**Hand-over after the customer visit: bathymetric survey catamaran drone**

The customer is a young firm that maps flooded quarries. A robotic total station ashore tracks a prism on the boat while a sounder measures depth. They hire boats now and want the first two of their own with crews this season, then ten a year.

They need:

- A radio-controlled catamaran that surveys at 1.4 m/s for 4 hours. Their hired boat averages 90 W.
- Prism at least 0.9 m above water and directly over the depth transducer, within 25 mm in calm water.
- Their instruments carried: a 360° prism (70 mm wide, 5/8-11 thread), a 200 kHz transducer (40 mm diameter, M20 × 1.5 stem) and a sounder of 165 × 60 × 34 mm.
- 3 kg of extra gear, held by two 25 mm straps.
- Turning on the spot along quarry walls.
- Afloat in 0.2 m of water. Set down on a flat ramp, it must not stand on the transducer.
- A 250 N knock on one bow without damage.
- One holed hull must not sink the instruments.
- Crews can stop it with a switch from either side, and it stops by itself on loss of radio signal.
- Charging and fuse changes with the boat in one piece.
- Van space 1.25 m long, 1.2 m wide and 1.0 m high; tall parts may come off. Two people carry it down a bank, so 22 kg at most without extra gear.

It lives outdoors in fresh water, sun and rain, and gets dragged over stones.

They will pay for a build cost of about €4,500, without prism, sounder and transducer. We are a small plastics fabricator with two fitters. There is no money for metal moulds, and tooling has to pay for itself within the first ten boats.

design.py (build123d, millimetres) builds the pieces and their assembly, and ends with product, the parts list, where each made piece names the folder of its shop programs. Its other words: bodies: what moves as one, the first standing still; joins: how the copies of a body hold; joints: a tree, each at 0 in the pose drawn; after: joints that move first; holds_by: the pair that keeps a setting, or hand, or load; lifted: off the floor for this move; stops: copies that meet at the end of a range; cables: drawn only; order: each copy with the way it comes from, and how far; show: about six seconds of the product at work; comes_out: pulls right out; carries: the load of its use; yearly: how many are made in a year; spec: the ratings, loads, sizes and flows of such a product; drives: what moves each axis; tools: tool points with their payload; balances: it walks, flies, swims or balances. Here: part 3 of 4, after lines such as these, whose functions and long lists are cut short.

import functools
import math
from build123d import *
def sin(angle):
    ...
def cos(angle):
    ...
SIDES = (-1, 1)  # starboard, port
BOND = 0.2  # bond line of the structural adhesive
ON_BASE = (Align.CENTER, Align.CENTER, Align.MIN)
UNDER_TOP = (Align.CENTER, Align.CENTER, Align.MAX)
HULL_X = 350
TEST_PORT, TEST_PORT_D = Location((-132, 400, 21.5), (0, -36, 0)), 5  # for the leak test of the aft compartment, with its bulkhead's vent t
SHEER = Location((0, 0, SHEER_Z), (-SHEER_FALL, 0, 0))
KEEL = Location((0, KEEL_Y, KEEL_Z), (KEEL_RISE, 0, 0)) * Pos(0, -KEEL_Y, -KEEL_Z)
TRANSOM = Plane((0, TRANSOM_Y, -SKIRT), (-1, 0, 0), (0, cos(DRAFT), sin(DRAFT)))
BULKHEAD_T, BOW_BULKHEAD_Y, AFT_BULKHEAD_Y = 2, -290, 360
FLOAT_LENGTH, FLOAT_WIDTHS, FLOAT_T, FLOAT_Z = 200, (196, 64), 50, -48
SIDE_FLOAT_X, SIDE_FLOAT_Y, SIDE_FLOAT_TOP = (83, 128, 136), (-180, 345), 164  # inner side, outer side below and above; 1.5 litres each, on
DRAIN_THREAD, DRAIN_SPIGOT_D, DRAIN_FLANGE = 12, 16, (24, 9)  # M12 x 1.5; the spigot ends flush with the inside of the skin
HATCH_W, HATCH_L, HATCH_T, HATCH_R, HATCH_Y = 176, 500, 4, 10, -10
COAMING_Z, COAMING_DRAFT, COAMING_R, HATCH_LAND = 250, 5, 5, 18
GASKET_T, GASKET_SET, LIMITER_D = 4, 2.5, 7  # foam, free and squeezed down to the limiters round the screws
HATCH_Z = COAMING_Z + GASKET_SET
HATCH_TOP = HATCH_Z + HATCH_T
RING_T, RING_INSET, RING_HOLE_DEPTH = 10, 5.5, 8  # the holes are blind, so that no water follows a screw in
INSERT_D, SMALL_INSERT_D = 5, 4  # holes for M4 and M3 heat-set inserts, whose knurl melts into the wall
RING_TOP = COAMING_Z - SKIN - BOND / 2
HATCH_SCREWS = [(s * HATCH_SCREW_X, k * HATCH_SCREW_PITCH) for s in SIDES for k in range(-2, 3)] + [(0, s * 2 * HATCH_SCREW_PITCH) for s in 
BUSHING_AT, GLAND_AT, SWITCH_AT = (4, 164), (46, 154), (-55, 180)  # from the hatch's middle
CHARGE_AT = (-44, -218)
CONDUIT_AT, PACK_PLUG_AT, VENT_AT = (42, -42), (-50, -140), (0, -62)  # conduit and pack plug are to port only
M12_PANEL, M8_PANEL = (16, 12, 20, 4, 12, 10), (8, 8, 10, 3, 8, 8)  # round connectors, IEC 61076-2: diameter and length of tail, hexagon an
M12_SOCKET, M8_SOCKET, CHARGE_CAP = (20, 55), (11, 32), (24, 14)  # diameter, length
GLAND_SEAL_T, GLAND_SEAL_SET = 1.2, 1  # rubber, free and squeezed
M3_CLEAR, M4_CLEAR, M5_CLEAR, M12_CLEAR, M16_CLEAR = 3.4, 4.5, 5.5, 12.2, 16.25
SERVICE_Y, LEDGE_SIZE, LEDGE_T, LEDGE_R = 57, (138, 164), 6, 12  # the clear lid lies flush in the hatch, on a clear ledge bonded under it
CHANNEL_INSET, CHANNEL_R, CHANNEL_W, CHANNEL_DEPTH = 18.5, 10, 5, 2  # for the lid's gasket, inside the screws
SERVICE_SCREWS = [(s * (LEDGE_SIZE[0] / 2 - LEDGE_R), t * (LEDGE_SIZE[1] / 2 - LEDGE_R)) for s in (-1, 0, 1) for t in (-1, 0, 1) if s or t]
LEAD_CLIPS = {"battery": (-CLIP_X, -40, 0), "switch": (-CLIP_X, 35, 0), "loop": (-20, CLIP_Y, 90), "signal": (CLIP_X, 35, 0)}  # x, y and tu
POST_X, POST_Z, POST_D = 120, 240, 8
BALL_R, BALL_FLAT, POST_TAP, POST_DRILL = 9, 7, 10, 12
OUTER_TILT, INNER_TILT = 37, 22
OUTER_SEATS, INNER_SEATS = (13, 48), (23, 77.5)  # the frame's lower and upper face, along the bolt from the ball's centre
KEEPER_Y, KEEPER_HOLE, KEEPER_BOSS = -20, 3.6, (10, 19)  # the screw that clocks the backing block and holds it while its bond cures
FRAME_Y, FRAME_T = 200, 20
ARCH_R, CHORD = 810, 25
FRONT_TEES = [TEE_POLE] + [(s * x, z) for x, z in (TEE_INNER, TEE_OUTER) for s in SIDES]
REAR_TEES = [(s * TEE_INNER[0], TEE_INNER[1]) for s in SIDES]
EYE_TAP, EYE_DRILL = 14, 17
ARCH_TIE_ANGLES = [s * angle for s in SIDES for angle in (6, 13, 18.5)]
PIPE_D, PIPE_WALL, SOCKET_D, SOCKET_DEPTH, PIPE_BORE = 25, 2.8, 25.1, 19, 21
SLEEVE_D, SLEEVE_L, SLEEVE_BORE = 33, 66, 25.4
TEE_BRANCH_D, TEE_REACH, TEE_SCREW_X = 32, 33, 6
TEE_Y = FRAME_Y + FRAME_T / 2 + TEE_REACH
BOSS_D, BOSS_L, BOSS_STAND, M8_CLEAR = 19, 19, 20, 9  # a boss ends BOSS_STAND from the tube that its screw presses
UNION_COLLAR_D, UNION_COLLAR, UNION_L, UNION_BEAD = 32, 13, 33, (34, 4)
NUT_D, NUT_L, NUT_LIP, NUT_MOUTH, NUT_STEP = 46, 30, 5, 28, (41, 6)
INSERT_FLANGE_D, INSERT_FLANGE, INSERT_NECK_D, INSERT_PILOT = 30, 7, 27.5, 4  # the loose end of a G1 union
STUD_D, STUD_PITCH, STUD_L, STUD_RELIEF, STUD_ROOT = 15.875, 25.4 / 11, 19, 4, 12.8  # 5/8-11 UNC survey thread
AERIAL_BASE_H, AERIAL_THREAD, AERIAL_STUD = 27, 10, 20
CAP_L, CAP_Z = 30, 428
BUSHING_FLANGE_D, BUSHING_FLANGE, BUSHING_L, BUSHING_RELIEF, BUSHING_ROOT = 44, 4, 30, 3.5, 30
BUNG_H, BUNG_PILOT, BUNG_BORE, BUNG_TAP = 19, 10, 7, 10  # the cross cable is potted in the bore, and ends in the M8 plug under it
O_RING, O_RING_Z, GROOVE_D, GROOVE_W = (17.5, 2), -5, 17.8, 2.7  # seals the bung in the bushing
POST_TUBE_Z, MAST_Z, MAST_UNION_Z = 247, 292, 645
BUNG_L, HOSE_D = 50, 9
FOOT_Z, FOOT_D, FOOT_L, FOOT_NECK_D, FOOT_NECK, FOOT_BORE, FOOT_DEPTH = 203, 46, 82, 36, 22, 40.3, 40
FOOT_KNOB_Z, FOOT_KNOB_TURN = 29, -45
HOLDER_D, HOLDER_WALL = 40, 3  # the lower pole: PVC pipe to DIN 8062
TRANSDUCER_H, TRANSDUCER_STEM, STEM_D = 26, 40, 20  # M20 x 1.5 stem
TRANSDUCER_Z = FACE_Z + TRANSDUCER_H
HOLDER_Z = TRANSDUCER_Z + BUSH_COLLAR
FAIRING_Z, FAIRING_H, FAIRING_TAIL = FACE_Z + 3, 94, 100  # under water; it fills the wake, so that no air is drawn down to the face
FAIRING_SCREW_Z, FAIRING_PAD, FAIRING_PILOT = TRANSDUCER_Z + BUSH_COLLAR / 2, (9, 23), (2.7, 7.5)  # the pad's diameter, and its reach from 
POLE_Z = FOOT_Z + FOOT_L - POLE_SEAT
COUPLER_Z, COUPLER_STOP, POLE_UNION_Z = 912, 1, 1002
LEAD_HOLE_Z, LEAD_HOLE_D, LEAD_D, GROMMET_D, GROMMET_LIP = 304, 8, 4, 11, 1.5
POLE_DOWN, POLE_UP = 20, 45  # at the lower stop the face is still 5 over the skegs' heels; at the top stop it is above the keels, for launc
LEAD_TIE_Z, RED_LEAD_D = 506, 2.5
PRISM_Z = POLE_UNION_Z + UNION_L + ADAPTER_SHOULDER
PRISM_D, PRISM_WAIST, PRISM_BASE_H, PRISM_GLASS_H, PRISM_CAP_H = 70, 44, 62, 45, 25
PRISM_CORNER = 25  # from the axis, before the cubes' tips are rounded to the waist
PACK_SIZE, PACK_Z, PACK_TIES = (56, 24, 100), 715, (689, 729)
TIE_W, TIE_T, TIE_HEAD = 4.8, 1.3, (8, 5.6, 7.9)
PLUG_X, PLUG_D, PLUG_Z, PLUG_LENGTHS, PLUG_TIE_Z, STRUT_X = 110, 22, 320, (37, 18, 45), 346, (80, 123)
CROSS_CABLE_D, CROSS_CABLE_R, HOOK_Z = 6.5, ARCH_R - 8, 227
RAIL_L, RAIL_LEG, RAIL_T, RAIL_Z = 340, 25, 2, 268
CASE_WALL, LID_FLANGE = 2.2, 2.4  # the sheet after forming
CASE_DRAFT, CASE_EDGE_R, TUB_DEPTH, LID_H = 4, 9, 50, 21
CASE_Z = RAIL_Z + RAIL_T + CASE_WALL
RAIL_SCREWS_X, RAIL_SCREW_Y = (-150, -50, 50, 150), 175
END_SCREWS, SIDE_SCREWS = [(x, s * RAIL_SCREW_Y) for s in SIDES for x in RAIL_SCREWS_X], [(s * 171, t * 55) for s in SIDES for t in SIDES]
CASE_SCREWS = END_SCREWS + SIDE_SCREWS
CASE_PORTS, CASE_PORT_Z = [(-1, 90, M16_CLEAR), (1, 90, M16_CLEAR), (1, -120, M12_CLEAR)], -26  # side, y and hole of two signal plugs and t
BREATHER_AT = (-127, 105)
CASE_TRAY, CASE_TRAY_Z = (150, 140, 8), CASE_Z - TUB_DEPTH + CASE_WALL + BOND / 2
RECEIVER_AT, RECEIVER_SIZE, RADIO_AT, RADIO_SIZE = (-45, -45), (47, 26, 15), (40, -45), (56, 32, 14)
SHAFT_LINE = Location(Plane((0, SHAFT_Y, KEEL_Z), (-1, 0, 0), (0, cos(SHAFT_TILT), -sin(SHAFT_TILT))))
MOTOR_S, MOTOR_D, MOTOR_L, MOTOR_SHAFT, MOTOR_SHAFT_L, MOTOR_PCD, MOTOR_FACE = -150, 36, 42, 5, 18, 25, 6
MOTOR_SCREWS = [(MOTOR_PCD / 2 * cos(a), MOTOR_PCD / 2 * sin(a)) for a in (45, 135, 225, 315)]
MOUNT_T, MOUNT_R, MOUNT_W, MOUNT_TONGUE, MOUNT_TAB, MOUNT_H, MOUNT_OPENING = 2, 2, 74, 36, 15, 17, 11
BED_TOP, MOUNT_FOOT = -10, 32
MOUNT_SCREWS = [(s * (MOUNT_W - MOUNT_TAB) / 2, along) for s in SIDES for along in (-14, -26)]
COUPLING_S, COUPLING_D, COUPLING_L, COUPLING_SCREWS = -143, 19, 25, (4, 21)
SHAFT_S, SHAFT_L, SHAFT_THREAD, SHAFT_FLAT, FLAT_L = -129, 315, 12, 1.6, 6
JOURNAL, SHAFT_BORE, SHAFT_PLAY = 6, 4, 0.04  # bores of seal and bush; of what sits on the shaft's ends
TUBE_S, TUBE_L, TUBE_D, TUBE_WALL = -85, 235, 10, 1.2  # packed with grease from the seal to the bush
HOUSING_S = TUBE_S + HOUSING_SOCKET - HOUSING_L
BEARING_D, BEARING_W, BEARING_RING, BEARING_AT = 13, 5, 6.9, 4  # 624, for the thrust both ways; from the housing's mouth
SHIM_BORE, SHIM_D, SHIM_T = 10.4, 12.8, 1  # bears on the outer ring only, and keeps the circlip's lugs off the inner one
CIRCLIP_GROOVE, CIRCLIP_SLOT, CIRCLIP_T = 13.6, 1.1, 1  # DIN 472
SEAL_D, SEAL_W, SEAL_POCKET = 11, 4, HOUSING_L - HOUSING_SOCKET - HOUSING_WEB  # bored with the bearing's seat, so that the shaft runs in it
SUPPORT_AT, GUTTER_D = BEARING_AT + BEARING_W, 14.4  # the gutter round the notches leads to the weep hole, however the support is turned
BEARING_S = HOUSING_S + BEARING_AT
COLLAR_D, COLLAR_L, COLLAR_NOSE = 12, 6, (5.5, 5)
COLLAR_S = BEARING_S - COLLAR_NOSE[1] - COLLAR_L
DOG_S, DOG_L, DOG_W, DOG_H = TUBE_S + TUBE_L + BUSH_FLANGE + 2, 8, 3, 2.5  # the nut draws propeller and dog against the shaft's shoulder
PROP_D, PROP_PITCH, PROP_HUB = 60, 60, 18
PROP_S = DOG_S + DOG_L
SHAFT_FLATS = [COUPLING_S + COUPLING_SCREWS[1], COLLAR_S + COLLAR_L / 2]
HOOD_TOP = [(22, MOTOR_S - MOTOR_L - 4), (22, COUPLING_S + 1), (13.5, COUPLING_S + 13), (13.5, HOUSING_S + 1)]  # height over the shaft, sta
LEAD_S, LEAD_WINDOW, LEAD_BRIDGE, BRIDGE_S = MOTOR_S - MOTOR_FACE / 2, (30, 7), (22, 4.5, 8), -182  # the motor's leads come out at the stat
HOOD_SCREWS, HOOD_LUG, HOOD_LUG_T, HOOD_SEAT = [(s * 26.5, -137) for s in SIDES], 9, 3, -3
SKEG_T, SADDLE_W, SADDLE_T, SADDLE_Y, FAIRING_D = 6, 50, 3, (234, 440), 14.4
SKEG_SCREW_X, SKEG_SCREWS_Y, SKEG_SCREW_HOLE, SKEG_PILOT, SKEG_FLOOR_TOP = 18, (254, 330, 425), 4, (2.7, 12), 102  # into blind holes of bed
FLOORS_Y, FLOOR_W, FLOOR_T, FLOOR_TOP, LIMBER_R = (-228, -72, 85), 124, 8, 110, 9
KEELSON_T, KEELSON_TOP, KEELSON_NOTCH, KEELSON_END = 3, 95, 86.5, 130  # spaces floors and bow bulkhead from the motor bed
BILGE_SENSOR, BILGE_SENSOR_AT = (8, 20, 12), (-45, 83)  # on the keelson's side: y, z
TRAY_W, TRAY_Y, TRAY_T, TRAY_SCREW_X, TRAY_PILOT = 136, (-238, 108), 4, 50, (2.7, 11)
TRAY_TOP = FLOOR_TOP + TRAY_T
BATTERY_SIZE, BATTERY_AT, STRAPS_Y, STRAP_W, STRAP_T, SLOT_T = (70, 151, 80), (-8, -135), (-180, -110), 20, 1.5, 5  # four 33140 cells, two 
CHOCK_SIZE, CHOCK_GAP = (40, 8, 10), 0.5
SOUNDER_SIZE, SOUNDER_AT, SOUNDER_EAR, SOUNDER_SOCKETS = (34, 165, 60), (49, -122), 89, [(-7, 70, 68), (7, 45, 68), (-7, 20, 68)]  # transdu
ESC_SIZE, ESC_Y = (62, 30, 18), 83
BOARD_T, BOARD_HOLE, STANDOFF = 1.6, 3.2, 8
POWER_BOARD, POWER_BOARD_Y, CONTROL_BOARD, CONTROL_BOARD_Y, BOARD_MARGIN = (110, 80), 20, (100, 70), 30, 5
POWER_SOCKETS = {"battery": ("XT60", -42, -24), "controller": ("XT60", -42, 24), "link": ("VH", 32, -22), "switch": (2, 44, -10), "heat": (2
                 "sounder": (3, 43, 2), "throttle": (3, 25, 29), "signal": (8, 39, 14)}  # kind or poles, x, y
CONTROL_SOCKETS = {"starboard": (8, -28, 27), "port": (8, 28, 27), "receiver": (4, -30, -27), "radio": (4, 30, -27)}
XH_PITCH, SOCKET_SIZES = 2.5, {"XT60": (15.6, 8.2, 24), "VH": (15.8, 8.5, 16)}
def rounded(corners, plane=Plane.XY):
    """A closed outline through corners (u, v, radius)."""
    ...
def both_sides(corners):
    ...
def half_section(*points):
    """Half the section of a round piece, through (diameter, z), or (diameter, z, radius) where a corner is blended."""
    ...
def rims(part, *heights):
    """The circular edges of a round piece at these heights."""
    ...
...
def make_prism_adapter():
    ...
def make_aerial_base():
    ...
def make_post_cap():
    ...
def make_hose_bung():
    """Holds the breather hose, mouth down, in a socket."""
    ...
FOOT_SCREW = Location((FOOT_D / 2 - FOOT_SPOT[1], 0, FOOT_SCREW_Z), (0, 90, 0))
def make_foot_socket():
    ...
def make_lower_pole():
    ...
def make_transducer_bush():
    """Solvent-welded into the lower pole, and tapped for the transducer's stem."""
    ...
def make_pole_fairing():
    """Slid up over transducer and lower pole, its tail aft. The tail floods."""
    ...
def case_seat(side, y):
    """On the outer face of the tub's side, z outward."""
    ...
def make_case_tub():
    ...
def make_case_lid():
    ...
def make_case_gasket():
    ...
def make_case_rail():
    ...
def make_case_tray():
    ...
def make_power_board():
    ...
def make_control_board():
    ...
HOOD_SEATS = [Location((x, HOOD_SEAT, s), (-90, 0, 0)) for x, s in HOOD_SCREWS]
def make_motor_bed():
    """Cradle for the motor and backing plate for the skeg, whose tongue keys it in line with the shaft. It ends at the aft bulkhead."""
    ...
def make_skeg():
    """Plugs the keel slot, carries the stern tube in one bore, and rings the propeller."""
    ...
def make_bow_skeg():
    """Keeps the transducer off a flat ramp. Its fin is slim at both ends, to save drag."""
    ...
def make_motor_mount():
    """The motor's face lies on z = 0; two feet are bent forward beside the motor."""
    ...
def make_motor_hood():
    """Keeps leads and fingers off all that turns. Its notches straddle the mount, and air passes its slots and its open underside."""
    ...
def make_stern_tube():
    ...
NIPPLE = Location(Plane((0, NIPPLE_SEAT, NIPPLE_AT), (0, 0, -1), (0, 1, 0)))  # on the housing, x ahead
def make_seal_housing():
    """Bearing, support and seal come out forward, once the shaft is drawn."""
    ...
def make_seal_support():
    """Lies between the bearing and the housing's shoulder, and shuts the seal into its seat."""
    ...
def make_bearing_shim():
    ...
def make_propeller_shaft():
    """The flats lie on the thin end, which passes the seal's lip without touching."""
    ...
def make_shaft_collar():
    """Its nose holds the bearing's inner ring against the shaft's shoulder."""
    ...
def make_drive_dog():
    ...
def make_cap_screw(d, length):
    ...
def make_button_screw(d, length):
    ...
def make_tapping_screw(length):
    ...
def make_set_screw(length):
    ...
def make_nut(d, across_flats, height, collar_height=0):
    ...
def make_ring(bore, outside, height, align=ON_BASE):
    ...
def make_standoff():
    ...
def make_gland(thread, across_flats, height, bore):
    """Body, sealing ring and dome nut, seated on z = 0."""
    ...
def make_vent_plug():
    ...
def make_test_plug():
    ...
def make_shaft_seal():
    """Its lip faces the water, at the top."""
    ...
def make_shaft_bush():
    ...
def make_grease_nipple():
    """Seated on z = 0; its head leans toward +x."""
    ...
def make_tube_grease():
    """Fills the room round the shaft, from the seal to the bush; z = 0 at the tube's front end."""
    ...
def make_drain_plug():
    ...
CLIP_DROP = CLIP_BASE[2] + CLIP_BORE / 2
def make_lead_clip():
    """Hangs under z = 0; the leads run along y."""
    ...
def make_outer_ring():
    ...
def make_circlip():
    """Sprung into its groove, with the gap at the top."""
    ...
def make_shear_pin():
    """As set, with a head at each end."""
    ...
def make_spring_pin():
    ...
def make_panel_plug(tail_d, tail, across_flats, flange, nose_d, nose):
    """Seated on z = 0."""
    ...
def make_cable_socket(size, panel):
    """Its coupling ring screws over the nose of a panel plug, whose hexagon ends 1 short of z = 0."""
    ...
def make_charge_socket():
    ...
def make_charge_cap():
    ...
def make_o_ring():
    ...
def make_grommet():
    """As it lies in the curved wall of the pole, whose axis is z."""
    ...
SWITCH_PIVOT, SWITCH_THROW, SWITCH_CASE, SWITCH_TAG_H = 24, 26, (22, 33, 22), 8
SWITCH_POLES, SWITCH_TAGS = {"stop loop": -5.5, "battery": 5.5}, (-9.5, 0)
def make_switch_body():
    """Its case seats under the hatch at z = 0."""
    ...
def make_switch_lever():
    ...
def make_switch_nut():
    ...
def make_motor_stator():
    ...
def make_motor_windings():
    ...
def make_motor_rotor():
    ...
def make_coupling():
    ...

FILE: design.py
def make_propeller(hand):
    """Three blades of constant pitch; hand is 1 for a right-handed one."""
    with BuildPart() as blade:
        for share, chord, thickness in ((0.15, 9, 2.4), (0.35, 16, 2), (0.55, 22, 1.7), (0.75, 23, 1.4), (0.9, 17, 1.1), (1, 5, 0.7)):
            radius = share * PROP_D / 2
            with BuildSketch(Plane.YZ.offset(radius)):
                with Locations((0, PROP_HUB / 2 + 1)):
                    Ellipse(chord / 2, thickness / 2, rotation=hand * math.degrees(math.atan2(PROP_PITCH, 2 * math.pi * radius)))
        loft()
    with BuildPart() as propeller:
        Cylinder(COLLAR_D / 2, PROP_HUB, align=ON_BASE)
        chamfer(rims(propeller, PROP_HUB), 1.5)
        with PolarLocations(0, 3, 90):
            add(blade.part)
        Hole(SHAFT_BORE / 2 + 0.03)
        Box(2 * COLLAR_D, DOG_W + 0.1, DOG_H + 0.3, align=ON_BASE, mode=Mode.SUBTRACT)  # slot for the drive dog
    return propeller.part


def make_block(size, radius):
    with BuildPart() as block:
        Box(*size, align=ON_BASE)
        fillet(block.edges().filter_by(Axis.Z), radius)
    return block.part


BATTERY_POSTS = [(s * 20, BATTERY_SIZE[1] / 2 - 12, BATTERY_SIZE[2]) for s in SIDES]
BATTERY_INLET = (-20, 10 - BATTERY_SIZE[1] / 2, BATTERY_SIZE[2])  # keyed, for the charge lead


def make_battery():
    with BuildPart() as battery:
        add(make_block(BATTERY_SIZE, 3))
        with Locations(*BATTERY_POSTS, BATTERY_INLET):
            Box(6.3, 10, 5, align=ON_BASE)
    return battery.part


def make_speed_controller():
    with BuildPart() as controller:
        add(make_block(ESC_SIZE, 2))
        with Locations((0, 5, ESC_SIZE[2])), GridLocations(5, 0, 9, 1):
            Box(2.5, 16, 10, mode=Mode.SUBTRACT)  # cooling fins
    return controller.part


def make_sounder():
    with BuildPart() as sounder:
        add(make_block(SOUNDER_SIZE, 4))
        add(make_block((16, 2 * SOUNDER_EAR + 12, 3), 4))
        with Locations(*[(0, s * SOUNDER_EAR) for s in SIDES]):
            Hole(M4_CLEAR / 2)
        with Locations(*SOUNDER_SOCKETS):
            Cylinder(7, 8, align=UNDER_TOP)  # keyed sockets
    return sounder.part


def connector_size(kind):
    return SOCKET_SIZES.get(kind) or ((kind + 1) * XH_PITCH, 5.8, 10)


def make_connector(kind):
    """A keyed board socket with its plug in it."""
    size = connector_size(kind)
    with BuildPart() as connector:
        Box(*size, align=ON_BASE)
        chamfer(connector.edges().filter_by(Axis.Z).group_by(Axis.X)[0], size[1] / 5)
    return connector.part


def band(outline, width, thickness):
    """A strap drawn tight round an outline."""
    with BuildPart() as strap:
        with BuildSketch():
            add(outline)
            offset(amount=thickness)
            add(outline, mode=Mode.SUBTRACT)
        extrude(amount=width / 2, both=True)
    return strap.part


def bundle(size, d=0, at=(0, 0)):
    """The taut outline round a rectangle and, if given, a round thing that lies against its -y side."""
    with BuildSketch() as outline:
        Rectangle(*size)
        if d:
            centre, corners = Vector(at), [Vector(s * size[0] / 2, -size[1] / 2) for s in SIDES]
            touch = [centre + (c - centre).normalized().rotate(Axis.Z, -s * math.degrees(math.acos(d / 2 / (c - centre).length))) * d / 2 for s, c in zip(SIDES, corners)]
            with BuildLine():
                Polyline(touch[0], *corners, touch[1])
                RadiusArc(touch[0], touch[1], -d / 2)
            make_face()
    return outline.sketch

def make_tie(outline, heads):
    """heads: x, y, the way that the tail leaves, and its length."""
    with BuildPart() as tie:
        add(band(outline, TIE_W, TIE_T))
        for x, y, way, tail in heads:
            with Locations(Location((x, y, 0), (0, 0, way))):
                Box(TIE_HEAD[1], TIE_HEAD[0], TIE_HEAD[2], align=(Align.MIN, Align.CENTER, Align.CENTER))
                Box(TIE_HEAD[1] + tail, TIE_T, TIE_W, align=(Align.MIN, Align.CENTER, Align.CENTER))
        extrude(outline, TIE_HEAD[2], both=True, mode=Mode.SUBTRACT)
    return tie.part


def make_pole_tie(lead=0.0):
    """lead: the diameter of a lead that it holds to the pole's aft side."""
    with BuildSketch() as outline:
        Circle(PIPE_D / 2)
        if lead:
            centre, slant = (PIPE_D + lead) / 2, math.degrees(math.acos((PIPE_D - lead) / (PIPE_D + lead)))
            with Locations((0, centre)):
                Circle(lead / 2)
            add(rounded(both_sides([(d / 2 * sin(slant), y + d / 2 * cos(slant), 0) for d, y in ((PIPE_D, 0), (lead, centre))])))
    with BuildPart() as tie:
        add(band(outline.sketch, TIE_W, TIE_T))
        with Locations((PIPE_D / 2 + 0.2, 0, 0)):
            Box(TIE_HEAD[1], TIE_HEAD[0], TIE_W, align=(Align.MIN, Align.CENTER, Align.CENTER))
    return tie.part


def make_transducer():
    with BuildPart() as transducer:
        Cylinder(HOLDER_D / 2, TRANSDUCER_H, align=UNDER_TOP)
        fillet(rims(transducer, -TRANSDUCER_H), 3)
        Cylinder(STEM_D / 2, TRANSDUCER_STEM, align=ON_BASE)
    return transducer.part


def make_prism_base():
    with BuildPart() as base:
        revolve(half_section((STUD_D, 0), (33, 0, 4), (33, 19, 8), (PRISM_D, 32, 5), (PRISM_D, 39, 6), (PRISM_WAIST, PRISM_BASE_H),
                             (0, PRISM_BASE_H), (0, STUD_L + 3), (STUD_D, STUD_L + 3)), Axis.Z)
    return base.part


def make_prism_glass():
    """Six corner cubes, packed alternately up and down; each shows one flat face."""
    low, high = [[Vector(PRISM_CORNER * cos(a), PRISM_CORNER * sin(a), z) for a in range(turn, 360, 120)] for turn, z in ((0, 0), (60, PRISM_GLASS_H))]
    facets = [low, high] + [(low[k], low[k - 2], high[k]) for k in range(3)] + [(high[k], high[k - 2], low[k - 2]) for k in range(3)]
    with BuildPart() as glass:
        add(Solid(Shell([Face(Wire.make_polygon(corners)) for corners in facets])).fix())
        Cylinder(PRISM_WAIST / 2, PRISM_GLASS_H, align=ON_BASE, mode=Mode.INTERSECT)
    return glass.part


def make_prism_cap():
    with BuildPart() as cap:
        revolve(half_section((0, 0), (PRISM_WAIST + 4, 0), (PRISM_D - 4, 8, 4), (PRISM_D - 4, 15, 4), (30, PRISM_CAP_H, 40), (0, PRISM_CAP_H)), Axis.Z)
    return cap.part


def make_whip():
    with BuildPart() as whip:
        revolve(half_section((0, -AERIAL_STUD), (AERIAL_THREAD, -AERIAL_STUD), (AERIAL_THREAD, 0), (14, 0), (14, 4), (6, 10), (3, 24), (2.5, 95), (0, 96)), Axis.Z)
    return whip.part


def make_plug_part(k):
    """Socket, coupling ring and plug of the in-line connector."""
    with BuildPart() as part:
        Cylinder(PLUG_D / 2, PLUG_LENGTHS[k], align=ON_BASE)
        chamfer(rims(part, 0, PLUG_LENGTHS[k]), 1 if k == 1 else 2)
    return part.part


def make_eye_screw():
    with BuildPart() as eye:
        with Locations((0, 0, 2 - EYE_TAP)):
            Cylinder(4 / 2, EYE_TAP + 28, align=ON_BASE)
        with Locations((0, 0, 35)):
            Torus(5.5, 2.2, rotation=(90, 0, 0))
    return eye.part


HOOK_WIRE, HOOK_ENDS, HOOK_REACH = 4, (6.5, 8), 38


def make_snap_hook():
    """Closed, its narrow end round the origin."""
    slant = math.degrees(math.asin((HOOK_ENDS[1] - HOOK_ENDS[0]) / HOOK_REACH))
    with BuildPart() as hook:
        with BuildLine():
            narrow = CenterArc((0, 0), HOOK_ENDS[0], 90 + slant, 180 - 2 * slant)
            wide = CenterArc((HOOK_REACH, 0), HOOK_ENDS[1], -90 - slant, 180 + 2 * slant)
            Line(narrow @ 1, wide @ 0)
            Line(wide @ 1, narrow @ 0)
        with BuildSketch(Plane(narrow @ 0, z_dir=narrow % 0)):
            Circle(HOOK_WIRE / 2)
        sweep()
    return hook.part


# Places

HULLS = [Pos(s * HULL_X, 0, 0) for s in SIDES]
SHEERS = [hull * SHEER for hull in HULLS]
KEELS = [hull * KEEL for hull in HULLS]
SHAFTS = [keel * SHAFT_LINE for keel in KEELS]
HATCHES = [hull * Pos(0, HATCH_Y, 0) for hull in HULLS]
LEDGES = [hatch * Pos(0, SERVICE_Y, HATCH_Z) for hatch in HATCHES]
CLIPS = {name: Location((x, y, -LEDGE_T), (0, 0, turn)) for name, (x, y, turn) in LEAD_CLIPS.items()}
DRAINS = [keel * DRAIN * Pos(0, 0, BOND / 2) for keel in KEELS]
TRAYS = [keel * Pos(0, 0, TRAY_TOP) for keel in KEELS]
POWER_BOARDS = [tray * Pos(0, POWER_BOARD_Y, STANDOFF) for tray in TRAYS]
SOUNDER = TRAYS[1] * Pos(*SOUNDER_AT)
FLIP, FORWARD, AFTWARD = Rot(180, 0, 0), Rot(90, 0, 0), Rot(-90, 0, 0)  # turn a piece's z down, to -y, to +y
OUTER_POSTS = [Location((s * (HULL_X + POST_X), t * FRAME_Y, POST_Z), (0, 0, 90 - s * 90)) for s in SIDES for t in SIDES]
INNER_POSTS = [Location((s * (HULL_X - POST_X), t * FRAME_Y, POST_Z), (0, 0, 90 + s * 90)) for s in SIDES for t in SIDES]
OUTER_AXES = [post * Rot(0, OUTER_TILT, 0) for post in OUTER_POSTS]
INNER_AXES = [post * Rot(0, INNER_TILT, 0) for post in INNER_POSTS]
BLOCKS = [Pos(x, y, POST_Z) for x, y in POSTS]
KEEPERS = [hull * on_deck(x, y + KEEPER_Y) for hull in HULLS for x, y in POSTS]
SOCKETS = [Pos(x, -TEE_Y, z) for x, z in FRONT_TEES] + [Location((x, TEE_Y, z), (0, 0, 180)) for x, z in REAR_TEES]
ON_RAIL = [tee in REAR_TEES for tee in FRONT_TEES + REAR_TEES]
POLE, MAST, REAR_POSTS = Pos(0, -TEE_Y, 0), Pos(HULL_X, -TEE_Y, 0), [Pos(x, TEE_Y, 0) for x, _ in REAR_TEES]
UNIONS = [POLE * Pos(0, 0, POLE_UNION_Z + UNION_L), MAST * Pos(0, 0, MAST_UNION_Z + UNION_L)]  # at the face on which the insert lies
BUSHINGS = [hatch * Pos(*BUSHING_AT, HATCH_Z + BUSHING_L) for hatch in HATCHES]
SWITCHES = [hatch * Pos(*SWITCH_AT, HATCH_Z) for hatch in HATCHES]
FOOT = POLE * Location((0, 0, FOOT_Z), (0, 0, FOOT_KNOB_TURN))
CLAMPS = [socket * Pos(0, -PIPE_D / 2, 0) for socket in SOCKETS] + [FOOT * Pos(0, -HOLDER_D / 2, FOOT_KNOB_Z)]  # at the screws' tips
ON_BOSS = Pos(0, -BOSS_STAND, 0) * AFTWARD
PACK = POLE * Pos(0, (PIPE_D + PACK_SIZE[1]) / 2, 0)
PLUG = Pos(PLUG_X, -FRAME_Y - (FRAME_T + PLUG_D) / 2, PLUG_Z)
CASE = Pos(0, 0, CASE_Z)
LID_Z = CASE_Z + GASKET_SET
CASE_FLOOR = Pos(0, 0, CASE_TRAY_Z + CASE_TRAY[2])
CONTROL = CASE_FLOOR * Pos(0, CONTROL_BOARD_Y, STANDOFF)
CASE_SEATS = [(CASE * case_seat(side, y), CASE_WALL) for side, y, _ in CASE_PORTS]  # seat, wall
SMALL_GLANDS = [(hatch * Pos(*GLAND_AT, HATCH_TOP), HATCH_T) for hatch in HATCHES] + CASE_SEATS[2:]
VENTS = [(hatch * Pos(*VENT_AT, HATCH_TOP), HATCH_T) for hatch in HATCHES]
LARGE_GLANDS = [(HATCHES[1] * Pos(*CONDUIT_AT, HATCH_TOP), HATCH_T), (Pos(*BREATHER_AT, LID_Z + LID_H), CASE_WALL)]
CHARGE_SOCKETS = [(hatch * Pos(*CHARGE_AT, HATCH_TOP), HATCH_T) for hatch in HATCHES]
PACK_PLUG, CASE_PLUGS = (HATCHES[1] * Pos(*PACK_PLUG_AT, HATCH_TOP), HATCH_T), CASE_SEATS[:2]
LARGE_SEATS = VENTS + LARGE_GLANDS + CHARGE_SOCKETS + [PACK_PLUG] + CASE_PLUGS
SEALED = Pos(0, 0, GLAND_SEAL_SET)
PLUGGED = SEALED * Pos(0, 0, M12_PANEL[3] + 1)
BUNG_PLUGS = [bushing * Pos(0, 0, -BUNG_PILOT) * FLIP for bushing in BUSHINGS]
LINK_SOCKETS = [plug * Pos(0, 0, M8_PANEL[3] + 1) for plug in BUNG_PLUGS]
BILGE_SENSORS = [keel * Pos((KEELSON_T + BILGE_SENSOR[0]) / 2, *BILGE_SENSOR_AT) for keel in KEELS]
SQUEEZED = Pos(0, 0, (GASKET_SET - GASKET_T) / 2)  # a gasket is drawn at its free thickness, about the middle of its gap
CAP_GLANDS = [post * Pos(0, 0, CAP_Z + CAP_L) for post in REAR_POSTS]
HOOK = Pos(POST_X - HULL_X, -FRAME_Y, HOOK_Z)
BOARDS = [(board, POWER_SOCKETS) for board in POWER_BOARDS] + [(CONTROL, CONTROL_SOCKETS)]
BOARD_POSTS = [board * Pos(*at) for board, size in zip([*POWER_BOARDS, CONTROL], (POWER_BOARD, POWER_BOARD, CONTROL_BOARD)) for at in board_holes(size)]
BOLT_WASHER = 1.6


def placed(piece, *places):
    return [place * piece for place in places]


def each(piece, frames, *offsets):
    """A copy at each offset in each frame."""
    return [frame * offset * piece for frame in frames for offset in offsets]


def along(*stations):
    return [Pos(0, 0, s) for s in stations]


def connectors(kind):
    return placed(make_connector(kind), *[board * Pos(x, y, BOARD_T) for board, sockets in BOARDS for k, x, y in sockets.values() if k == kind])


def socket_screws(on_rail):
    frames = [socket for socket, rail in zip(SOCKETS, ON_RAIL) if rail == on_rail]
    return each(make_button_screw(5, 25), frames, *[Pos(s * TEE_SCREW_X, TEE_REACH + FRAME_T + (RAIL_T if on_rail else 1), 0) * AFTWARD for s in SIDES])


if __name__ == "__main__":
    hatch_screws = [Pos(*at) for at in HATCH_SCREWS]
    mount_screws = [Pos(x, BED_TOP, MOTOR_S + s) * AFTWARD for x, s in MOUNT_SCREWS]
    service_screws = [Pos(*at) for at in SERVICE_SCREWS]
    limiter = make_ring(4.3, LIMITER_D, GASKET_SET)
    strap = band(bundle((BATTERY_SIZE[0], BATTERY_SIZE[2] + TRAY_T)), STRAP_W, STRAP_T)
    controller_tie = make_tie(bundle((ESC_SIZE[0], ESC_SIZE[2] + TRAY_T)), [(20, (ESC_SIZE[2] + TRAY_T) / 2, 90, 2)])
    pack_tie = make_tie(bundle(PACK_SIZE[:2], PIPE_D, (0, -(PIPE_D + PACK_SIZE[1]) / 2)), [(-PACK_SIZE[0] / 2, 8, 155, 75), (PACK_SIZE[0] / 2, -8, -25, 45)])
    strut = (STRUT_X[1] - STRUT_X[0], FRAME_T)
    plug_tie = make_tie(bundle(strut, PLUG_D, (PLUG_X - sum(STRUT_X) / 2, -(FRAME_T + PLUG_D) / 2)), [(-strut[0] / 2, -4, 180, 3)])
    arch_tie = make_tie(bundle((CHORD + 0.02, FRAME_T), CROSS_CABLE_D, (CROSS_CABLE_R - ARCH_R + CHORD / 2, -(FRAME_T + CROSS_CABLE_D) / 2)), [(0, FRAME_T / 2, 90, 2)])
    assembly = Compound(children=[
        *placed(make_hull(), *SHEERS),  # Hull
        *placed(make_deck(), *SHEERS),  # Deck
        *placed(make_lap_seam(), *SHEERS),  # Lap seam
        *placed(make_rub_strip(), *SHEERS),  # Rub strip
        *each(make_transom_strip(), SHEERS, Location(TRANSOM)),  # Transom strip
        *each(make_test_plug(), SHEERS, TEST_PORT),  # Test plug
        *placed(make_drain_socket(), *DRAINS),  # Drain socket
        *each(make_ring(DRAIN_THREAD, 16, GLAND_SEAL_T), DRAINS, *along(DRAIN_FLANGE[1])),  # Drain seal
        *each(make_drain_plug(), DRAINS, *along(DRAIN_FLANGE[1] + GLAND_SEAL_SET)),  # Drain plug
        *each(make_bow_bulkhead(), SHEERS, Pos(0, BOW_BULKHEAD_Y, 0) * FORWARD),  # Bow bulkhead
        *each(make_aft_bulkhead(), SHEERS, Pos(0, AFT_BULKHEAD_Y, 0) * FORWARD),  # Aft bulkhead
        *each(make_bow_float(), SHEERS, Pos(0, BOW_BULKHEAD_Y - BULKHEAD_T - BOND / 2, FLOAT_Z)),  # Bow float
        *each(make_side_float(), KEELS, *[Location((0, sum(SIDE_FLOAT_Y) / 2, 0), (0, 0, turn)) for turn in (0, 180)]),  # Side float
        *each(make_floor(), KEELS, *map(floor_place, FLOORS_Y)),  # Floor
        *each(make_skeg_floor(), KEELS, floor_place(SKEG_SCREWS_Y[-1])),  # Skeg floor
        *each(make_keelson(), KEELS, Rot(0, 90, 90)),  # Keelson
        *placed(make_block(BILGE_SENSOR, 1), *BILGE_SENSORS),  # Bilge sensor
        *placed(make_motor_bed(), *KEELS),  # Motor bed
        *placed(make_skeg(), *KEELS),  # Skeg
        *each(make_tapping_screw(16), KEELS, *[screw * Pos(0, 0, SADDLE_T) for screw in SKEG_SCREWS]),  # Skeg screw
        *placed(make_bow_skeg(), *KEELS),  # Bow skeg
        *each(make_tapping_screw(16), KEELS, *[screw * Pos(0, 0, SADDLE_T) for screw in BOW_SKEG_SCREWS]),  # Bow skeg screw
        *each(make_stern_tube(), SHAFTS, *along(TUBE_S)),  # Stern tube
        *each(make_shaft_bush(), SHAFTS, *along(TUBE_S + TUBE_L)),  # Shaft bush
        *each(make_seal_housing(), SHAFTS, *along(HOUSING_S)),  # Seal housing
        *each(make_shaft_seal(), SHAFTS, *along(HOUSING_S + SEAL_POCKET - SEAL_W)),  # Shaft seal
        *each(make_seal_support(), SHAFTS, *along(HOUSING_S + SUPPORT_AT)),  # Seal support
        *each(make_grease_nipple(), SHAFTS, Pos(0, 0, HOUSING_S) * NIPPLE),  # Grease nipple
        *each(make_tube_grease(), SHAFTS, *along(TUBE_S)),  # Tube grease
        *each(make_propeller_shaft(), SHAFTS, *along(SHAFT_S)),  # Propeller shaft
        *each(make_ring(SHAFT_BORE, BEARING_RING, BEARING_W), SHAFTS, *along(BEARING_S)),  # Bearing inner ring
        *each(make_outer_ring(), SHAFTS, *along(BEARING_S)),  # Bearing outer ring
        *each(make_bearing_shim(), SHAFTS, *along(BEARING_S - SHIM_T)),  # Bearing shim
        *each(make_circlip(), SHAFTS, *along(BEARING_S - SHIM_T - CIRCLIP_T)),  # Circlip
        *each(make_shaft_collar(), SHAFTS, *along(COLLAR_S)),  # Shaft collar
        *each(make_drive_dog(), SHAFTS, *along(DOG_S)),  # Drive dog
        *each(make_shear_pin(), SHAFTS, Pos(0, COLLAR_D / 2, DOG_S + DOG_L / 2) * AFTWARD),  # Shear pin
        *each(make_set_screw(4), SHAFTS, Pos(0, SHAFT_FLAT + 4, SHAFT_FLATS[1]) * AFTWARD),  # Collar screw
        SHAFTS[0] * Pos(0, 0, PROP_S) * make_propeller(1),  # Right-hand propeller-1
        SHAFTS[1] * Pos(0, 0, PROP_S) * make_propeller(-1),  # Left-hand propeller-1
        *each(make_coupling(), SHAFTS, *along(COUPLING_S)),  # Coupling
        *each(make_set_screw(6), SHAFTS, *[Pos(0, flat + 6, COUPLING_S + s) * AFTWARD for flat, s in zip((MOTOR_SHAFT / 2 - 0.5, SHAFT_FLAT), COUPLING_SCREWS)]),  # Coupling screw
        *each(make_motor_stator(), SHAFTS, *along(MOTOR_S)),  # Motor stator
        *each(make_motor_windings(), SHAFTS, *along(MOTOR_S)),  # Motor windings
        *each(make_motor_rotor(), SHAFTS, *along(MOTOR_S)),  # Motor rotor
        *each(make_motor_mount(), SHAFTS, *along(MOTOR_S)),  # Motor mount
        *each(make_cap_screw(3, 6), SHAFTS, *[Pos(x, y, MOTOR_S + MOUNT_T) for x, y in MOTOR_SCREWS]),  # Motor screw
        *each(make_ring(4, INSERT_D, 6, UNDER_TOP), SHAFTS, *mount_screws),  # Bed insert
        *each(make_button_screw(4, 8), SHAFTS, *[screw * Pos(0, 0, MOUNT_T) for screw in mount_screws]),  # Mount screw
        *placed(make_motor_hood(), *SHAFTS),  # Motor hood
        *each(make_tapping_screw(13), SHAFTS, *[seat * Pos(0, 0, HOOD_LUG_T) for seat in HOOD_SEATS]),  # Hood screw
        *each(make_hull_tray(), KEELS, *along(FLOOR_TOP)),  # Hull tray
        *each(make_tapping_screw(13), TRAYS, *[Pos(*at) for at in TRAY_SCREWS]),  # Tray screw
        *each(make_chock(), TRAYS, *[Pos(*BATTERY_AT) * Pos(0, s * ((BATTERY_SIZE[1] + CHOCK_SIZE[1]) / 2 + CHOCK_GAP)) for s in SIDES]),  # Chock
        *each(make_battery(), TRAYS, Pos(*BATTERY_AT)),  # Battery
        *each(strap, TRAYS, *[Pos(BATTERY_AT[0], y, (BATTERY_SIZE[2] - TRAY_T) / 2) * FORWARD for y in STRAPS_Y]),  # Battery strap
        *each(make_speed_controller(), TRAYS, Pos(0, ESC_Y)),  # Speed controller
        *each(controller_tie, TRAYS, Pos(0, ESC_Y - FLOOR_T, (ESC_SIZE[2] - TRAY_T) / 2) * FORWARD),  # Controller tie
        SOUNDER * make_sounder(),  # Echo sounder-1
        *each(make_ring(4, INSERT_D, TRAY_T, UNDER_TOP), TRAYS[1:], *[Pos(*at) for at in SOUNDER_SCREWS]),  # Tray insert
        *each(make_button_screw(4, 8), TRAYS[1:], *[Pos(*at, 3) for at in SOUNDER_SCREWS]),  # Sounder screw
        *placed(make_power_board(), *POWER_BOARDS),  # Power board
        CONTROL * make_control_board(),  # Control board-1
        *each(make_standoff(), BOARD_POSTS, *along(-STANDOFF)),  # Standoff
        *each(make_ring(3, SMALL_INSERT_D, TRAY_T, UNDER_TOP), BOARD_POSTS[:8], *along(-STANDOFF)),  # Standoff insert
        *each(make_button_screw(3, 6), BOARD_POSTS, *along(BOARD_T)),  # Board screw
        *connectors("XT60"),  # Power connector
        *connectors("VH"),  # Link connector
        *connectors(2),  # Two-pole connector
        *connectors(3),  # Three-pole connector
        *connectors(4),  # Four-pole connector
        *connectors(8),  # Eight-pole connector
        *each(make_hatch_ring(), HATCHES, *along(RING_TOP - RING_T)),  # Hatch ring
        *each(make_ring(4, INSERT_D, 6, UNDER_TOP), HATCHES, *[screw * Pos(0, 0, RING_TOP) for screw in hatch_screws]),  # Ring insert
        *each(make_hatch_gasket(), HATCHES, Pos(0, 0, COAMING_Z) * SQUEEZED),  # Hatch gasket
        *each(limiter, HATCHES, *[screw * Pos(0, 0, COAMING_Z) for screw in hatch_screws]), *each(limiter, [CASE], *[Pos(*at) for at in CASE_SCREWS]),  # Limiter
        HATCHES[0] * Pos(0, 0, HATCH_Z) * make_starboard_hatch(),  # Starboard hatch-1
        HATCHES[1] * Pos(0, 0, HATCH_Z) * make_port_hatch(),  # Port hatch-1
        *each(make_button_screw(4, 16), HATCHES, *[screw * Pos(0, 0, HATCH_TOP) for screw in hatch_screws]),  # Hatch screw
        *placed(make_service_ledge(), *LEDGES),  # Service ledge
        *each(make_ring(3, SMALL_INSERT_D, 4, UNDER_TOP), LEDGES, *service_screws),  # Ledge insert
        *each(make_lead_clip(), LEDGES, *CLIPS.values()),  # Lead clip
        *each(make_service_gasket(), LEDGES, *along(-CHANNEL_DEPTH)),  # Service gasket
        *placed(make_service_lid(), *LEDGES),  # Service lid
        *each(make_button_screw(3, 8), LEDGES, *[screw * Pos(0, 0, HATCH_T) for screw in service_screws]),  # Service screw
        *each(make_hatch_bushing(), BUSHINGS, *along(-BUSHING_L)),  # Hatch bushing
        *placed(make_cable_bung(), *BUSHINGS),  # Cable bung
        *each(make_o_ring(), BUSHINGS, *along(O_RING_Z)),  # Bung O-ring
        *placed(make_panel_plug(*M8_PANEL), *BUNG_PLUGS),  # Bung plug
        *placed(make_cable_socket(M8_SOCKET, M8_PANEL), *LINK_SOCKETS),  # Link socket
        *placed(make_switch_body(), *SWITCHES),  # Switch body
        *each(make_switch_lever(), SWITCHES, Pos(0, 0, SWITCH_PIVOT) * Rot(-SWITCH_THROW / 2, 0, 0)),  # Switch lever
        *each(make_ring(12, 16, GLAND_SEAL_T), SWITCHES, *along(HATCH_T)),  # Switch seal
        *each(make_switch_nut(), SWITCHES, *along(HATCH_T + GLAND_SEAL_SET)),  # Switch nut
        *placed(make_gland(12, 15, 21, 6), *[seat * SEALED for seat, _ in SMALL_GLANDS], *CAP_GLANDS),  # Small gland
        *placed(make_ring(12, 16, GLAND_SEAL_T), *[seat for seat, _ in SMALL_GLANDS]),  # Small gland seal
        *placed(make_nut(12, 18, 5), *[seat * Pos(0, 0, -wall) * FLIP for seat, wall in SMALL_GLANDS]),  # Small gland nut
        *placed(make_vent_plug(), *[seat * SEALED for seat, _ in VENTS]),  # Vent plug
        *placed(make_gland(16, 19, 23, 10), *[seat * SEALED for seat, _ in LARGE_GLANDS]),  # Large gland
        *placed(make_charge_socket(), *[seat * SEALED for seat, _ in CHARGE_SOCKETS]),  # Charge socket
        *each(make_charge_cap(), [seat * SEALED for seat, _ in CHARGE_SOCKETS], *along(M12_PANEL[3] + M12_PANEL[5])),  # Charge cap
        PACK_PLUG[0] * SEALED * make_panel_plug(*M12_PANEL),  # Pack plug-1
        PACK_PLUG[0] * PLUGGED * make_cable_socket(M12_SOCKET, M12_PANEL),  # Pack socket-1
        *placed(make_panel_plug(*M12_PANEL), *[seat * SEALED for seat, _ in CASE_PLUGS]),  # Case plug
        *placed(make_cable_socket(M12_SOCKET, M12_PANEL), *[seat * PLUGGED for seat, _ in CASE_PLUGS]),  # Signal socket
        *placed(make_ring(16, 20, GLAND_SEAL_T), *[seat for seat, _ in LARGE_SEATS]),  # Large gland seal
        *placed(make_nut(16, 22, 5), *[seat * Pos(0, 0, -wall) * FLIP for seat, wall in LARGE_SEATS]),  # Large gland nut
        *each(make_fore_starboard_block(), HULLS, BLOCKS[0]),  # Fore starboard block
        *each(make_fore_port_block(), HULLS, BLOCKS[1]),  # Fore port block
        *each(make_aft_starboard_block(), HULLS, BLOCKS[2]),  # Aft starboard block
        *each(make_aft_port_block(), HULLS, BLOCKS[3]),  # Aft port block
        *placed(make_tapping_screw(13), *KEEPERS),  # Keeper screw

        *placed(make_outer_post(), *OUTER_POSTS),  # Outer post
        *placed(make_inner_post(), *INNER_POSTS),  # Inner post
        *each(make_spring_pin(), HULLS, *[block * ON_PIN for block in BLOCKS]),  # Post pin
        *each(make_outer_spacer(), OUTER_AXES, *along(BALL_FLAT)),  # Outer spacer
        *each(make_inner_spacer(), INNER_AXES, *along(BALL_FLAT)),  # Inner spacer
        *placed(make_ring(6.4, 18, BOLT_WASHER), *[a * Pos(0, 0, OUTER_SEATS[1]) for a in OUTER_AXES], *[a * Pos(0, 0, INNER_SEATS[1]) for a in INNER_AXES]),  # Bolt washer
        *each(make_cap_screw(6, 50), OUTER_AXES, *along(OUTER_SEATS[1] + BOLT_WASHER)),  # Outer bolt
        *each(make_cap_screw(6, 80), INNER_AXES, *along(INNER_SEATS[1] + BOLT_WASHER)),  # Inner bolt
        Pos(0, -FRAME_Y, 0) * FORWARD * make_front_frame(),  # Front frame-1
        Location((0, FRAME_Y, 0), (0, 0, 180)) * FORWARD * make_rear_frame(),  # Rear frame-1
        *placed(make_socket_sleeve(), *SOCKETS),  # Socket sleeve
        *each(make_socket_branch(), SOCKETS, Pos(0, TEE_REACH, 0) * FORWARD),  # Socket branch
        *each(make_clamp_boss(), CLAMPS[:-1], ON_BOSS),  # Clamp boss
        CLAMPS[-1] * ON_BOSS * make_foot_boss(),  # Foot boss-1
        *each(make_thumb_screw(), CLAMPS, FORWARD),  # Thumb screw
        *each(make_ring(5.3, 10, 1), [s for s, rail in zip(SOCKETS, ON_RAIL) if not rail], *[Pos(s * TEE_SCREW_X, TEE_REACH + FRAME_T, 0) * AFTWARD for s in SIDES]),  # Socket washer
        *socket_screws(False),  # Socket screw
        *socket_screws(True),  # Rail screw
        *placed(make_case_rail(), *[Location((0, t * (FRAME_Y - FRAME_T / 2), RAIL_Z), (0, 0, 90 + t * 90)) for t in SIDES]),  # Case rail
        CASE * make_case_tub(),  # Case tub-1
        CASE * SQUEEZED * make_case_gasket(),  # Case gasket-1
        Pos(0, 0, LID_Z) * make_case_lid(),  # Case lid-1
        *placed(make_button_screw(4, 16), *[Pos(*at, LID_Z + LID_FLANGE) for at in END_SCREWS]),  # Case screw
        *placed(make_button_screw(4, 14), *[Pos(*at, LID_Z + LID_FLANGE) for at in SIDE_SCREWS]),  # Lid screw
        *placed(make_nut(4, 7, 3.2, 5), *[Pos(x, y, RAIL_Z if abs(y) == RAIL_SCREW_Y else RAIL_Z + RAIL_T) * FLIP for x, y in CASE_SCREWS]),  # Lock nut
        *each(make_nut(4, 7, 3.2, 5), SHAFTS, *along(PROP_S + PROP_HUB)),  # Propeller nut
        Pos(0, 0, CASE_TRAY_Z) * make_case_tray(),  # Case tray-1
        CASE_FLOOR * Pos(*RECEIVER_AT) * make_block(RECEIVER_SIZE, 3),  # Receiver-1
        CASE_FLOOR * Pos(*RADIO_AT) * make_block(RADIO_SIZE, 3),  # Data radio-1
        *each(make_post_tube(), REAR_POSTS, *along(POST_TUBE_Z)),  # Post tube
        *each(make_post_cap(), REAR_POSTS, *along(CAP_Z)),  # Post cap
        SOCKETS[1] * Pos(0, 0, (SLEEVE_L - BUNG_L) / 2) * make_hose_bung(),  # Hose bung-1
        MAST * Pos(0, 0, MAST_Z) * make_mast_tube(),  # Mast tube-1
        *each(make_union_body(), UNIONS, *along(-UNION_L)),  # Union body
        *each(make_union_nut(), UNIONS + BUSHINGS, *along(INSERT_FLANGE + NUT_LIP - NUT_L)),  # Union nut
        UNIONS[1] * make_aerial_base(),  # Aerial base-1
        UNIONS[1] * Pos(0, 0, AERIAL_BASE_H) * make_whip(),  # Whip aerial-1
        POLE * Pos(0, 0, POLE_Z) * make_pole_tube(),  # Pole tube-1
        POLE * Pos(0, 0, LEAD_HOLE_Z) * make_grommet(),  # Grommet-1
        POLE * Pos(0, 0, COUPLER_Z) * make_pole_coupler(),  # Pole coupler-1
        POLE * Pos(0, 0, COUPLER_Z + COUPLER_STOP) * make_pole_extension(),  # Pole extension-1
        UNIONS[0] * make_prism_adapter(),  # Prism adapter-1
        POLE * Pos(0, 0, PRISM_Z) * make_prism_base(),  # Prism base-1
        POLE * Pos(0, 0, PRISM_Z + PRISM_BASE_H) * make_prism_glass(),  # Prism glass-1
        POLE * Pos(0, 0, PRISM_Z + PRISM_BASE_H + PRISM_GLASS_H) * make_prism_cap(),  # Prism cap-1
        FOOT * make_foot_socket(),  # Foot socket-1
        FOOT * FOOT_SCREW * make_button_screw(5, 45),  # Foot screw-1
        POLE * Pos(0, 0, HOLDER_Z) * make_lower_pole(),  # Lower pole-1
        POLE * Pos(0, 0, TRANSDUCER_Z) * make_transducer_bush(),  # Transducer bush-1
        POLE * Pos(0, 0, TRANSDUCER_Z) * make_transducer(),  # Transducer-1
        POLE * Pos(0, 0, FAIRING_Z) * make_pole_fairing(),  # Pole fairing-1
        POLE * Pos(0, -FAIRING_PAD[1], FAIRING_SCREW_Z) * FORWARD * make_tapping_screw(9.5),  # Fairing screw-1
        SOCKETS[0] * Pos(0, 0, -(SLEEVE_L + TIE_W) / 2 - POLE_UP) * make_pole_tie(),  # Stop tie-1
        SOCKETS[0] * Location((0, 0, (SLEEVE_L + TIE_W) / 2 + POLE_DOWN), (0, 0, 90)) * make_pole_tie(),  # Depth tie-1
        POLE * Pos(0, 0, LEAD_TIE_Z) * make_pole_tie(RED_LEAD_D),  # Lead tie-1
        PACK * Pos(0, 0, PACK_Z - PACK_SIZE[2] / 2) * make_block(PACK_SIZE, 6),  # Sounder battery-1
        *each(pack_tie, [PACK], *along(*PACK_TIES)),  # Battery tie
        PLUG * make_plug_part(0),  # Line socket-1
        PLUG * Pos(0, 0, PLUG_LENGTHS[0]) * make_plug_part(1),  # Line ring-1
        PLUG * Pos(0, 0, sum(PLUG_LENGTHS[:2])) * make_plug_part(2),  # Line plug-1
        Pos(sum(STRUT_X) / 2, -FRAME_Y, PLUG_TIE_Z) * plug_tie,  # Plug tie-1
        *placed(arch_tie, *[Pos(0, FRAME_Y, ARCH_CENTRE_Z) * Rot(0, a - 90, 0) * Pos(ARCH_R - CHORD / 2, 0, 0) for a in ARCH_TIE_ANGLES]),  # Arch tie
        Pos(0, FRAME_Y, ARCH_TOP) * make_eye_screw(),  # Eye screw-1
        HOOK * make_snap_hook(),  # Snap hook-1
    ])


# Cables

def spot(place, *point):
    return (place * Pos(*point)).position


def way(place, *direction):
    return list(spot(place, *direction) - place.position)


UP, DOWN = (0, 0, 1), (0, 0, -1)


def cable(d, finish, *route):
    """route: points, each (x, y, z) or (point, direction); a word changes the body that the following points lie on."""
    body, stops = "boat", []
    for item in route:
        if isinstance(item, str):
            body = item
        else:
            point, direction = item if isinstance(item, tuple) and len(item) == 2 else (item, None)
            stops.append((body, Vector(point), direction))
    through = []
    for k, (body, point, direction) in enumerate(stops):
        before, after = stops[max(k - 1, 0)][1], stops[min(k + 1, len(stops) - 1)][1]
        direction = Vector(direction) if direction else sum((leg.normalized() for leg in (point - before, after - point) if leg.length), Vector())
        through.append([body, [round(v, 2) for v in point], [round(v, 3) for v in direction.normalized()]])
    return {"d": d, "finish": finish, "through": through}


def plug_top(board, sockets, name, x=0):
    kind, u, v = sockets[name]
    return spot(board, u + x, v, BOARD_T + connector_size(kind)[2])


def through(seat, outward, height=21):
    """Straight through a gland."""
    axis = Vector(way(seat, 0, 0, 1 if outward else -1))
    return [(spot(seat, 0, 0, z), tuple(axis)) for z in (-11, height + 2)[::1 if outward else -1]]


def tail(seat):
    """Where the lead leaves a panel connector, and the way that it goes."""
    return spot(seat * SEALED, 0, 0, -M12_PANEL[1]), tuple(way(seat, 0, 0, -1))


def into(socket, size):
    """Where the lead enters a cable socket, and the way that it goes."""
    return spot(socket, 0, 0, size[1]), tuple(way(socket, 0, 0, -1))


def clipped(k, name, heading, x=0, z=0):
    """Through a clip under the service ledge, along its y or against it, at x, z from the middle of its bore."""
    clip = LEDGES[k] * CLIPS[name]
    return spot(clip, x, 0, z - CLIP_DROP), tuple(way(clip, 0, heading, 0))


def over_hood(k, angle, x, d):
    """From the stator, out through the hood's window and forward under its bridge."""
    terminal, (top, front) = SHAFTS[k] * Location((0, 0, LEAD_S), (0, 0, angle)), HOOD_TOP[0]
    ahead = tuple(way(SHAFTS[k], 0, 0, -1))
    return [(spot(terminal, MOTOR_D / 2, 0, 0), tuple(way(terminal, 1, 0, 0))), (spot(SHAFTS[k], (x + MOTOR_D / 2 * cos(angle)) * 0.7, top + 6, LEAD_S - 11), ahead),
            *[(spot(SHAFTS[k], x, top + d / 2 + 0.4, s), ahead) for s in (BRIDGE_S + LEAD_BRIDGE[2] / 2, front + 4)]]


def hull_wiring(k):
    """What goes to the hatch is cut to length and clipped beside the service opening, through which it is plugged in. Only the charge lead has slack: its loop keeps the fuse beside that opening."""
    at, plug = functools.partial(spot, HULLS[k]), functools.partial(plug_top, POWER_BOARDS[k], POWER_SOCKETS)
    minus, plus, inlet = [spot(TRAYS[k], BATTERY_AT[0] + x, BATTERY_AT[1] + y, z + 5) for x, y, z in (*BATTERY_POSTS, BATTERY_INLET)]
    loop_tags, battery_tags = [[spot(SWITCHES[k], x, y, -SWITCH_CASE[2] - SWITCH_TAG_H) for y in SWITCH_TAGS] for x in SWITCH_POLES.values()]
    black, red = plug("battery", -3.6), plug("battery", 3.6)
    leads = [
        cable(3.5, "black plastic", (minus, UP), (minus + black) / 2 + (0, -8, 52), (black + (0, 0, 45), DOWN), (black, DOWN)),
        cable(3.5, "red plastic", (plus, UP), at(2, -66, 231), at(-40, -36, 238), clipped(k, "battery", 1), clipped(k, "switch", 1, 2), at(-52, 122, 222), (at(-49.5, 147, 210), (0, 1, 0)), (battery_tags[0], UP)),
        cable(3.5, "red plastic", (battery_tags[1], DOWN), (at(-51, 151, 204), (0, -1, 0)), at(-57, 120, 220), clipped(k, "switch", -1, -2), at(-56, 36, 216), (red + (0, 0, 18), DOWN), (red, DOWN)),
        cable(5, "black rubber", tail(CHARGE_SOCKETS[k][0]), at(-58, -222, 205), at(-66, -190, 176), at(-66, -46, 176), (at(-66, -10, 192), UP), at(-63, -46, 208), at(-62, -150, 208), at(-46, -184, 218), (inlet, DOWN)),
        cable(5, "black rubber", (plug("link"), UP), at(48, 22, 208), clipped(k, "signal", 1, -2.6), at(42, 116, 225), (at(21, 140, 215), (-1, 1, 0)), into(LINK_SOCKETS[k], M8_SOCKET)),
        cable(2.5, "grey plastic", (spot(BILGE_SENSORS[k], 0, 0, BILGE_SENSOR[2]), UP), *[spot(KEELS[k], *p) for p in ((16, -40, 106), (58, -32, 105), (76, -24, 116), (66, -10, 152))], (plug("bilge"), DOWN)),
    ]
    for s, tag, colour in zip(SIDES, loop_tags, ("black plastic", "red plastic")):
        start = plug("controller", s * 3.6)
        leads.append(cable(3.5, colour, (start, UP), start + (8, 10, 24), (spot(TRAYS[k], -27, ESC_Y + 3 - s * 5, 42), (0.3, 0.3, -1)), (spot(TRAYS[k], -27, ESC_Y + 5 - s * 5, ESC_SIZE[2]), DOWN)))
        start = plug("throttle", s * XH_PITCH)
        leads.append(cable(1.5, colour, (start, UP), start + (1, 16, 20), (spot(TRAYS[k], 27 + s * XH_PITCH, ESC_Y, ESC_SIZE[2]), DOWN)))
        leads.append(cable(2, "white plastic", (tag, DOWN), (at(-62, 153 + 2 * s, 213 - 2 * s), (0, -1, 0)), at(-52, 128, 232 + 1.5 * s), clipped(k, "loop", -1, 0, 1.5 * s), at(42, 114, 240 + 2.5 * s),
                           clipped(k, "signal", -1, 0, 3.9 * s), at(60 + 1.2 * s, 30, 212), (plug("switch", s * XH_PITCH / 2), DOWN)))
    for angle, x, colour in zip((78, 90, 102), (4, 0, -4), ("blue plastic", "yellow plastic", "red plastic")):
        leads.append(cable(3, colour, *over_hood(k, angle, x, 3), (spot(TRAYS[k], -x, ESC_Y + ESC_SIZE[1] / 2, 13), (0, -1, 0))))
    return leads + [cable(2, "grey plastic", *over_hood(k, 115, -8, 2), at(24, 92, 152), at(36, 56, 154), (plug("heat"), DOWN))]  # thermistor


def signal_cables(k, loop):
    """From the power board, through the hatch, over to the rear post and down it to the case; and on inside the case."""
    s, at, seat = SIDES[k], functools.partial(spot, HULLS[k]), CASE_PLUGS[k][0]
    return [cable(5, "black rubber", (plug_top(POWER_BOARDS[k], POWER_SOCKETS, "signal"), UP), at(52, 42, 205), clipped(k, "signal", 1, 2.6), (at(52, 123, 224), (-0.3, 1, 0)),
                  *through(SMALL_GLANDS[k][0], True), *loop, *through(CAP_GLANDS[k], False), (spot(REAR_POSTS[k], 0, 0, POST_TUBE_Z - 2), DOWN), (s * 158, 222, 212), (s * 198, 172, 222),
                  (s * 242, 122, 238), into(seat * PLUGGED, M12_SOCKET)),
            cable(4, "grey plastic", tail(seat), (s * 105, 84, 256), (s * 58, 70, 277), (plug_top(CONTROL, CONTROL_SOCKETS, ("starboard", "port")[k]), DOWN))]


def cross_cable():
    halves, y = [], FRAME_Y - (FRAME_T + CROSS_CABLE_D) / 2
    for s, plug, bushing in zip(SIDES, BUNG_PLUGS, BUSHINGS):
        rise = (0, 0, -s)
        arch = [((s * x, y, z), (cos(a), 0, -s * sin(a))) for a in (21, *ARCH_TIE_ANGLES[:2:-1]) for x, z in [on_arch(CROSS_CABLE_R, a)]]
        halves.append([(spot(plug, 0, 0, -M8_PANEL[1]), rise), (spot(bushing, 0, 0, BUNG_H + 1), rise), (s * 352, 172, 355), *arch])
    return cable(CROSS_CABLE_D, "black rubber", *halves[0], *halves[1][::-1])


def to_pack_socket(side):
    """Through the front frame's middle window and along its back, into one of the socket's two entries."""
    end, direction = into(PACK_PLUG[0] * PLUGGED, M12_SOCKET)
    return [Vector(point) + (0, 2 * side, 2 * side) for point in ((56, -200, 308), (70, -180, 305), (110, -178, 303), (200, -182, 298), (258, -178, 324), (288, -160, 346))] + [(end + (0, 2.5 * side, 0), direction)]


PLUG_TOP = spot(PLUG, 0, 0, sum(PLUG_LENGTHS))
PACK_FOOT = PACK_Z - PACK_SIZE[2] / 2
KNOT = [(-172, -200, 221), (-154, -202, 204)]
cables = [
    *hull_wiring(0), *hull_wiring(1), cross_cable(),
    *signal_cables(0, [(-338, 150, 383), (-373, 160, 467), (-380, 175, 564), (-347, 190, 635), (-273, 205, 667), (-190, 225, 620), (-145, 238, 541)]),
    *signal_cables(1, [(386, 155, 464), (367, 170, 580), (315, 185, 638), (218, 210, 658), (160, 228, 620), (132, 240, 550)]),
    *[cable(2.5, "grey plastic", (plug_top(CONTROL, CONTROL_SOCKETS, name), UP), spot(CASE_FLOOR, 0.85 * at[0], -18, 38), (spot(CASE_FLOOR, *at, size[2]), DOWN))
      for name, at, size in (("receiver", RECEIVER_AT, RECEIVER_SIZE), ("radio", RADIO_AT, RADIO_SIZE))],
    cable(3, "black rubber", (spot(CASE_FLOOR, RADIO_AT[0] + RADIO_SIZE[0] / 2, RADIO_AT[1], 8), (1, 0, 0)), (108, -85, 244), *through(SMALL_GLANDS[2][0], True),
          (245, -150, 268), (325, -212, 270), (spot(MAST, 0, 0, MAST_Z), UP), (spot(UNIONS[1], 0, 0, AERIAL_BASE_H - AERIAL_STUD), UP)),  # aerial
    *[cable(2, colour, (spot(SOUNDER, *SOUNDER_SOCKETS[1]) + (x, 0, 0), UP), spot(HULLS[1], 60 + x, -50, 212), spot(HULLS[1], 52 + x, 12, 180),
            (plug_top(POWER_BOARDS[1], POWER_SOCKETS, "sounder", x), DOWN)) for x, colour in ((-XH_PITCH, "white plastic"), (0, "red plastic"), (XH_PITCH, "black plastic"))],  # depth data, wake-up and return
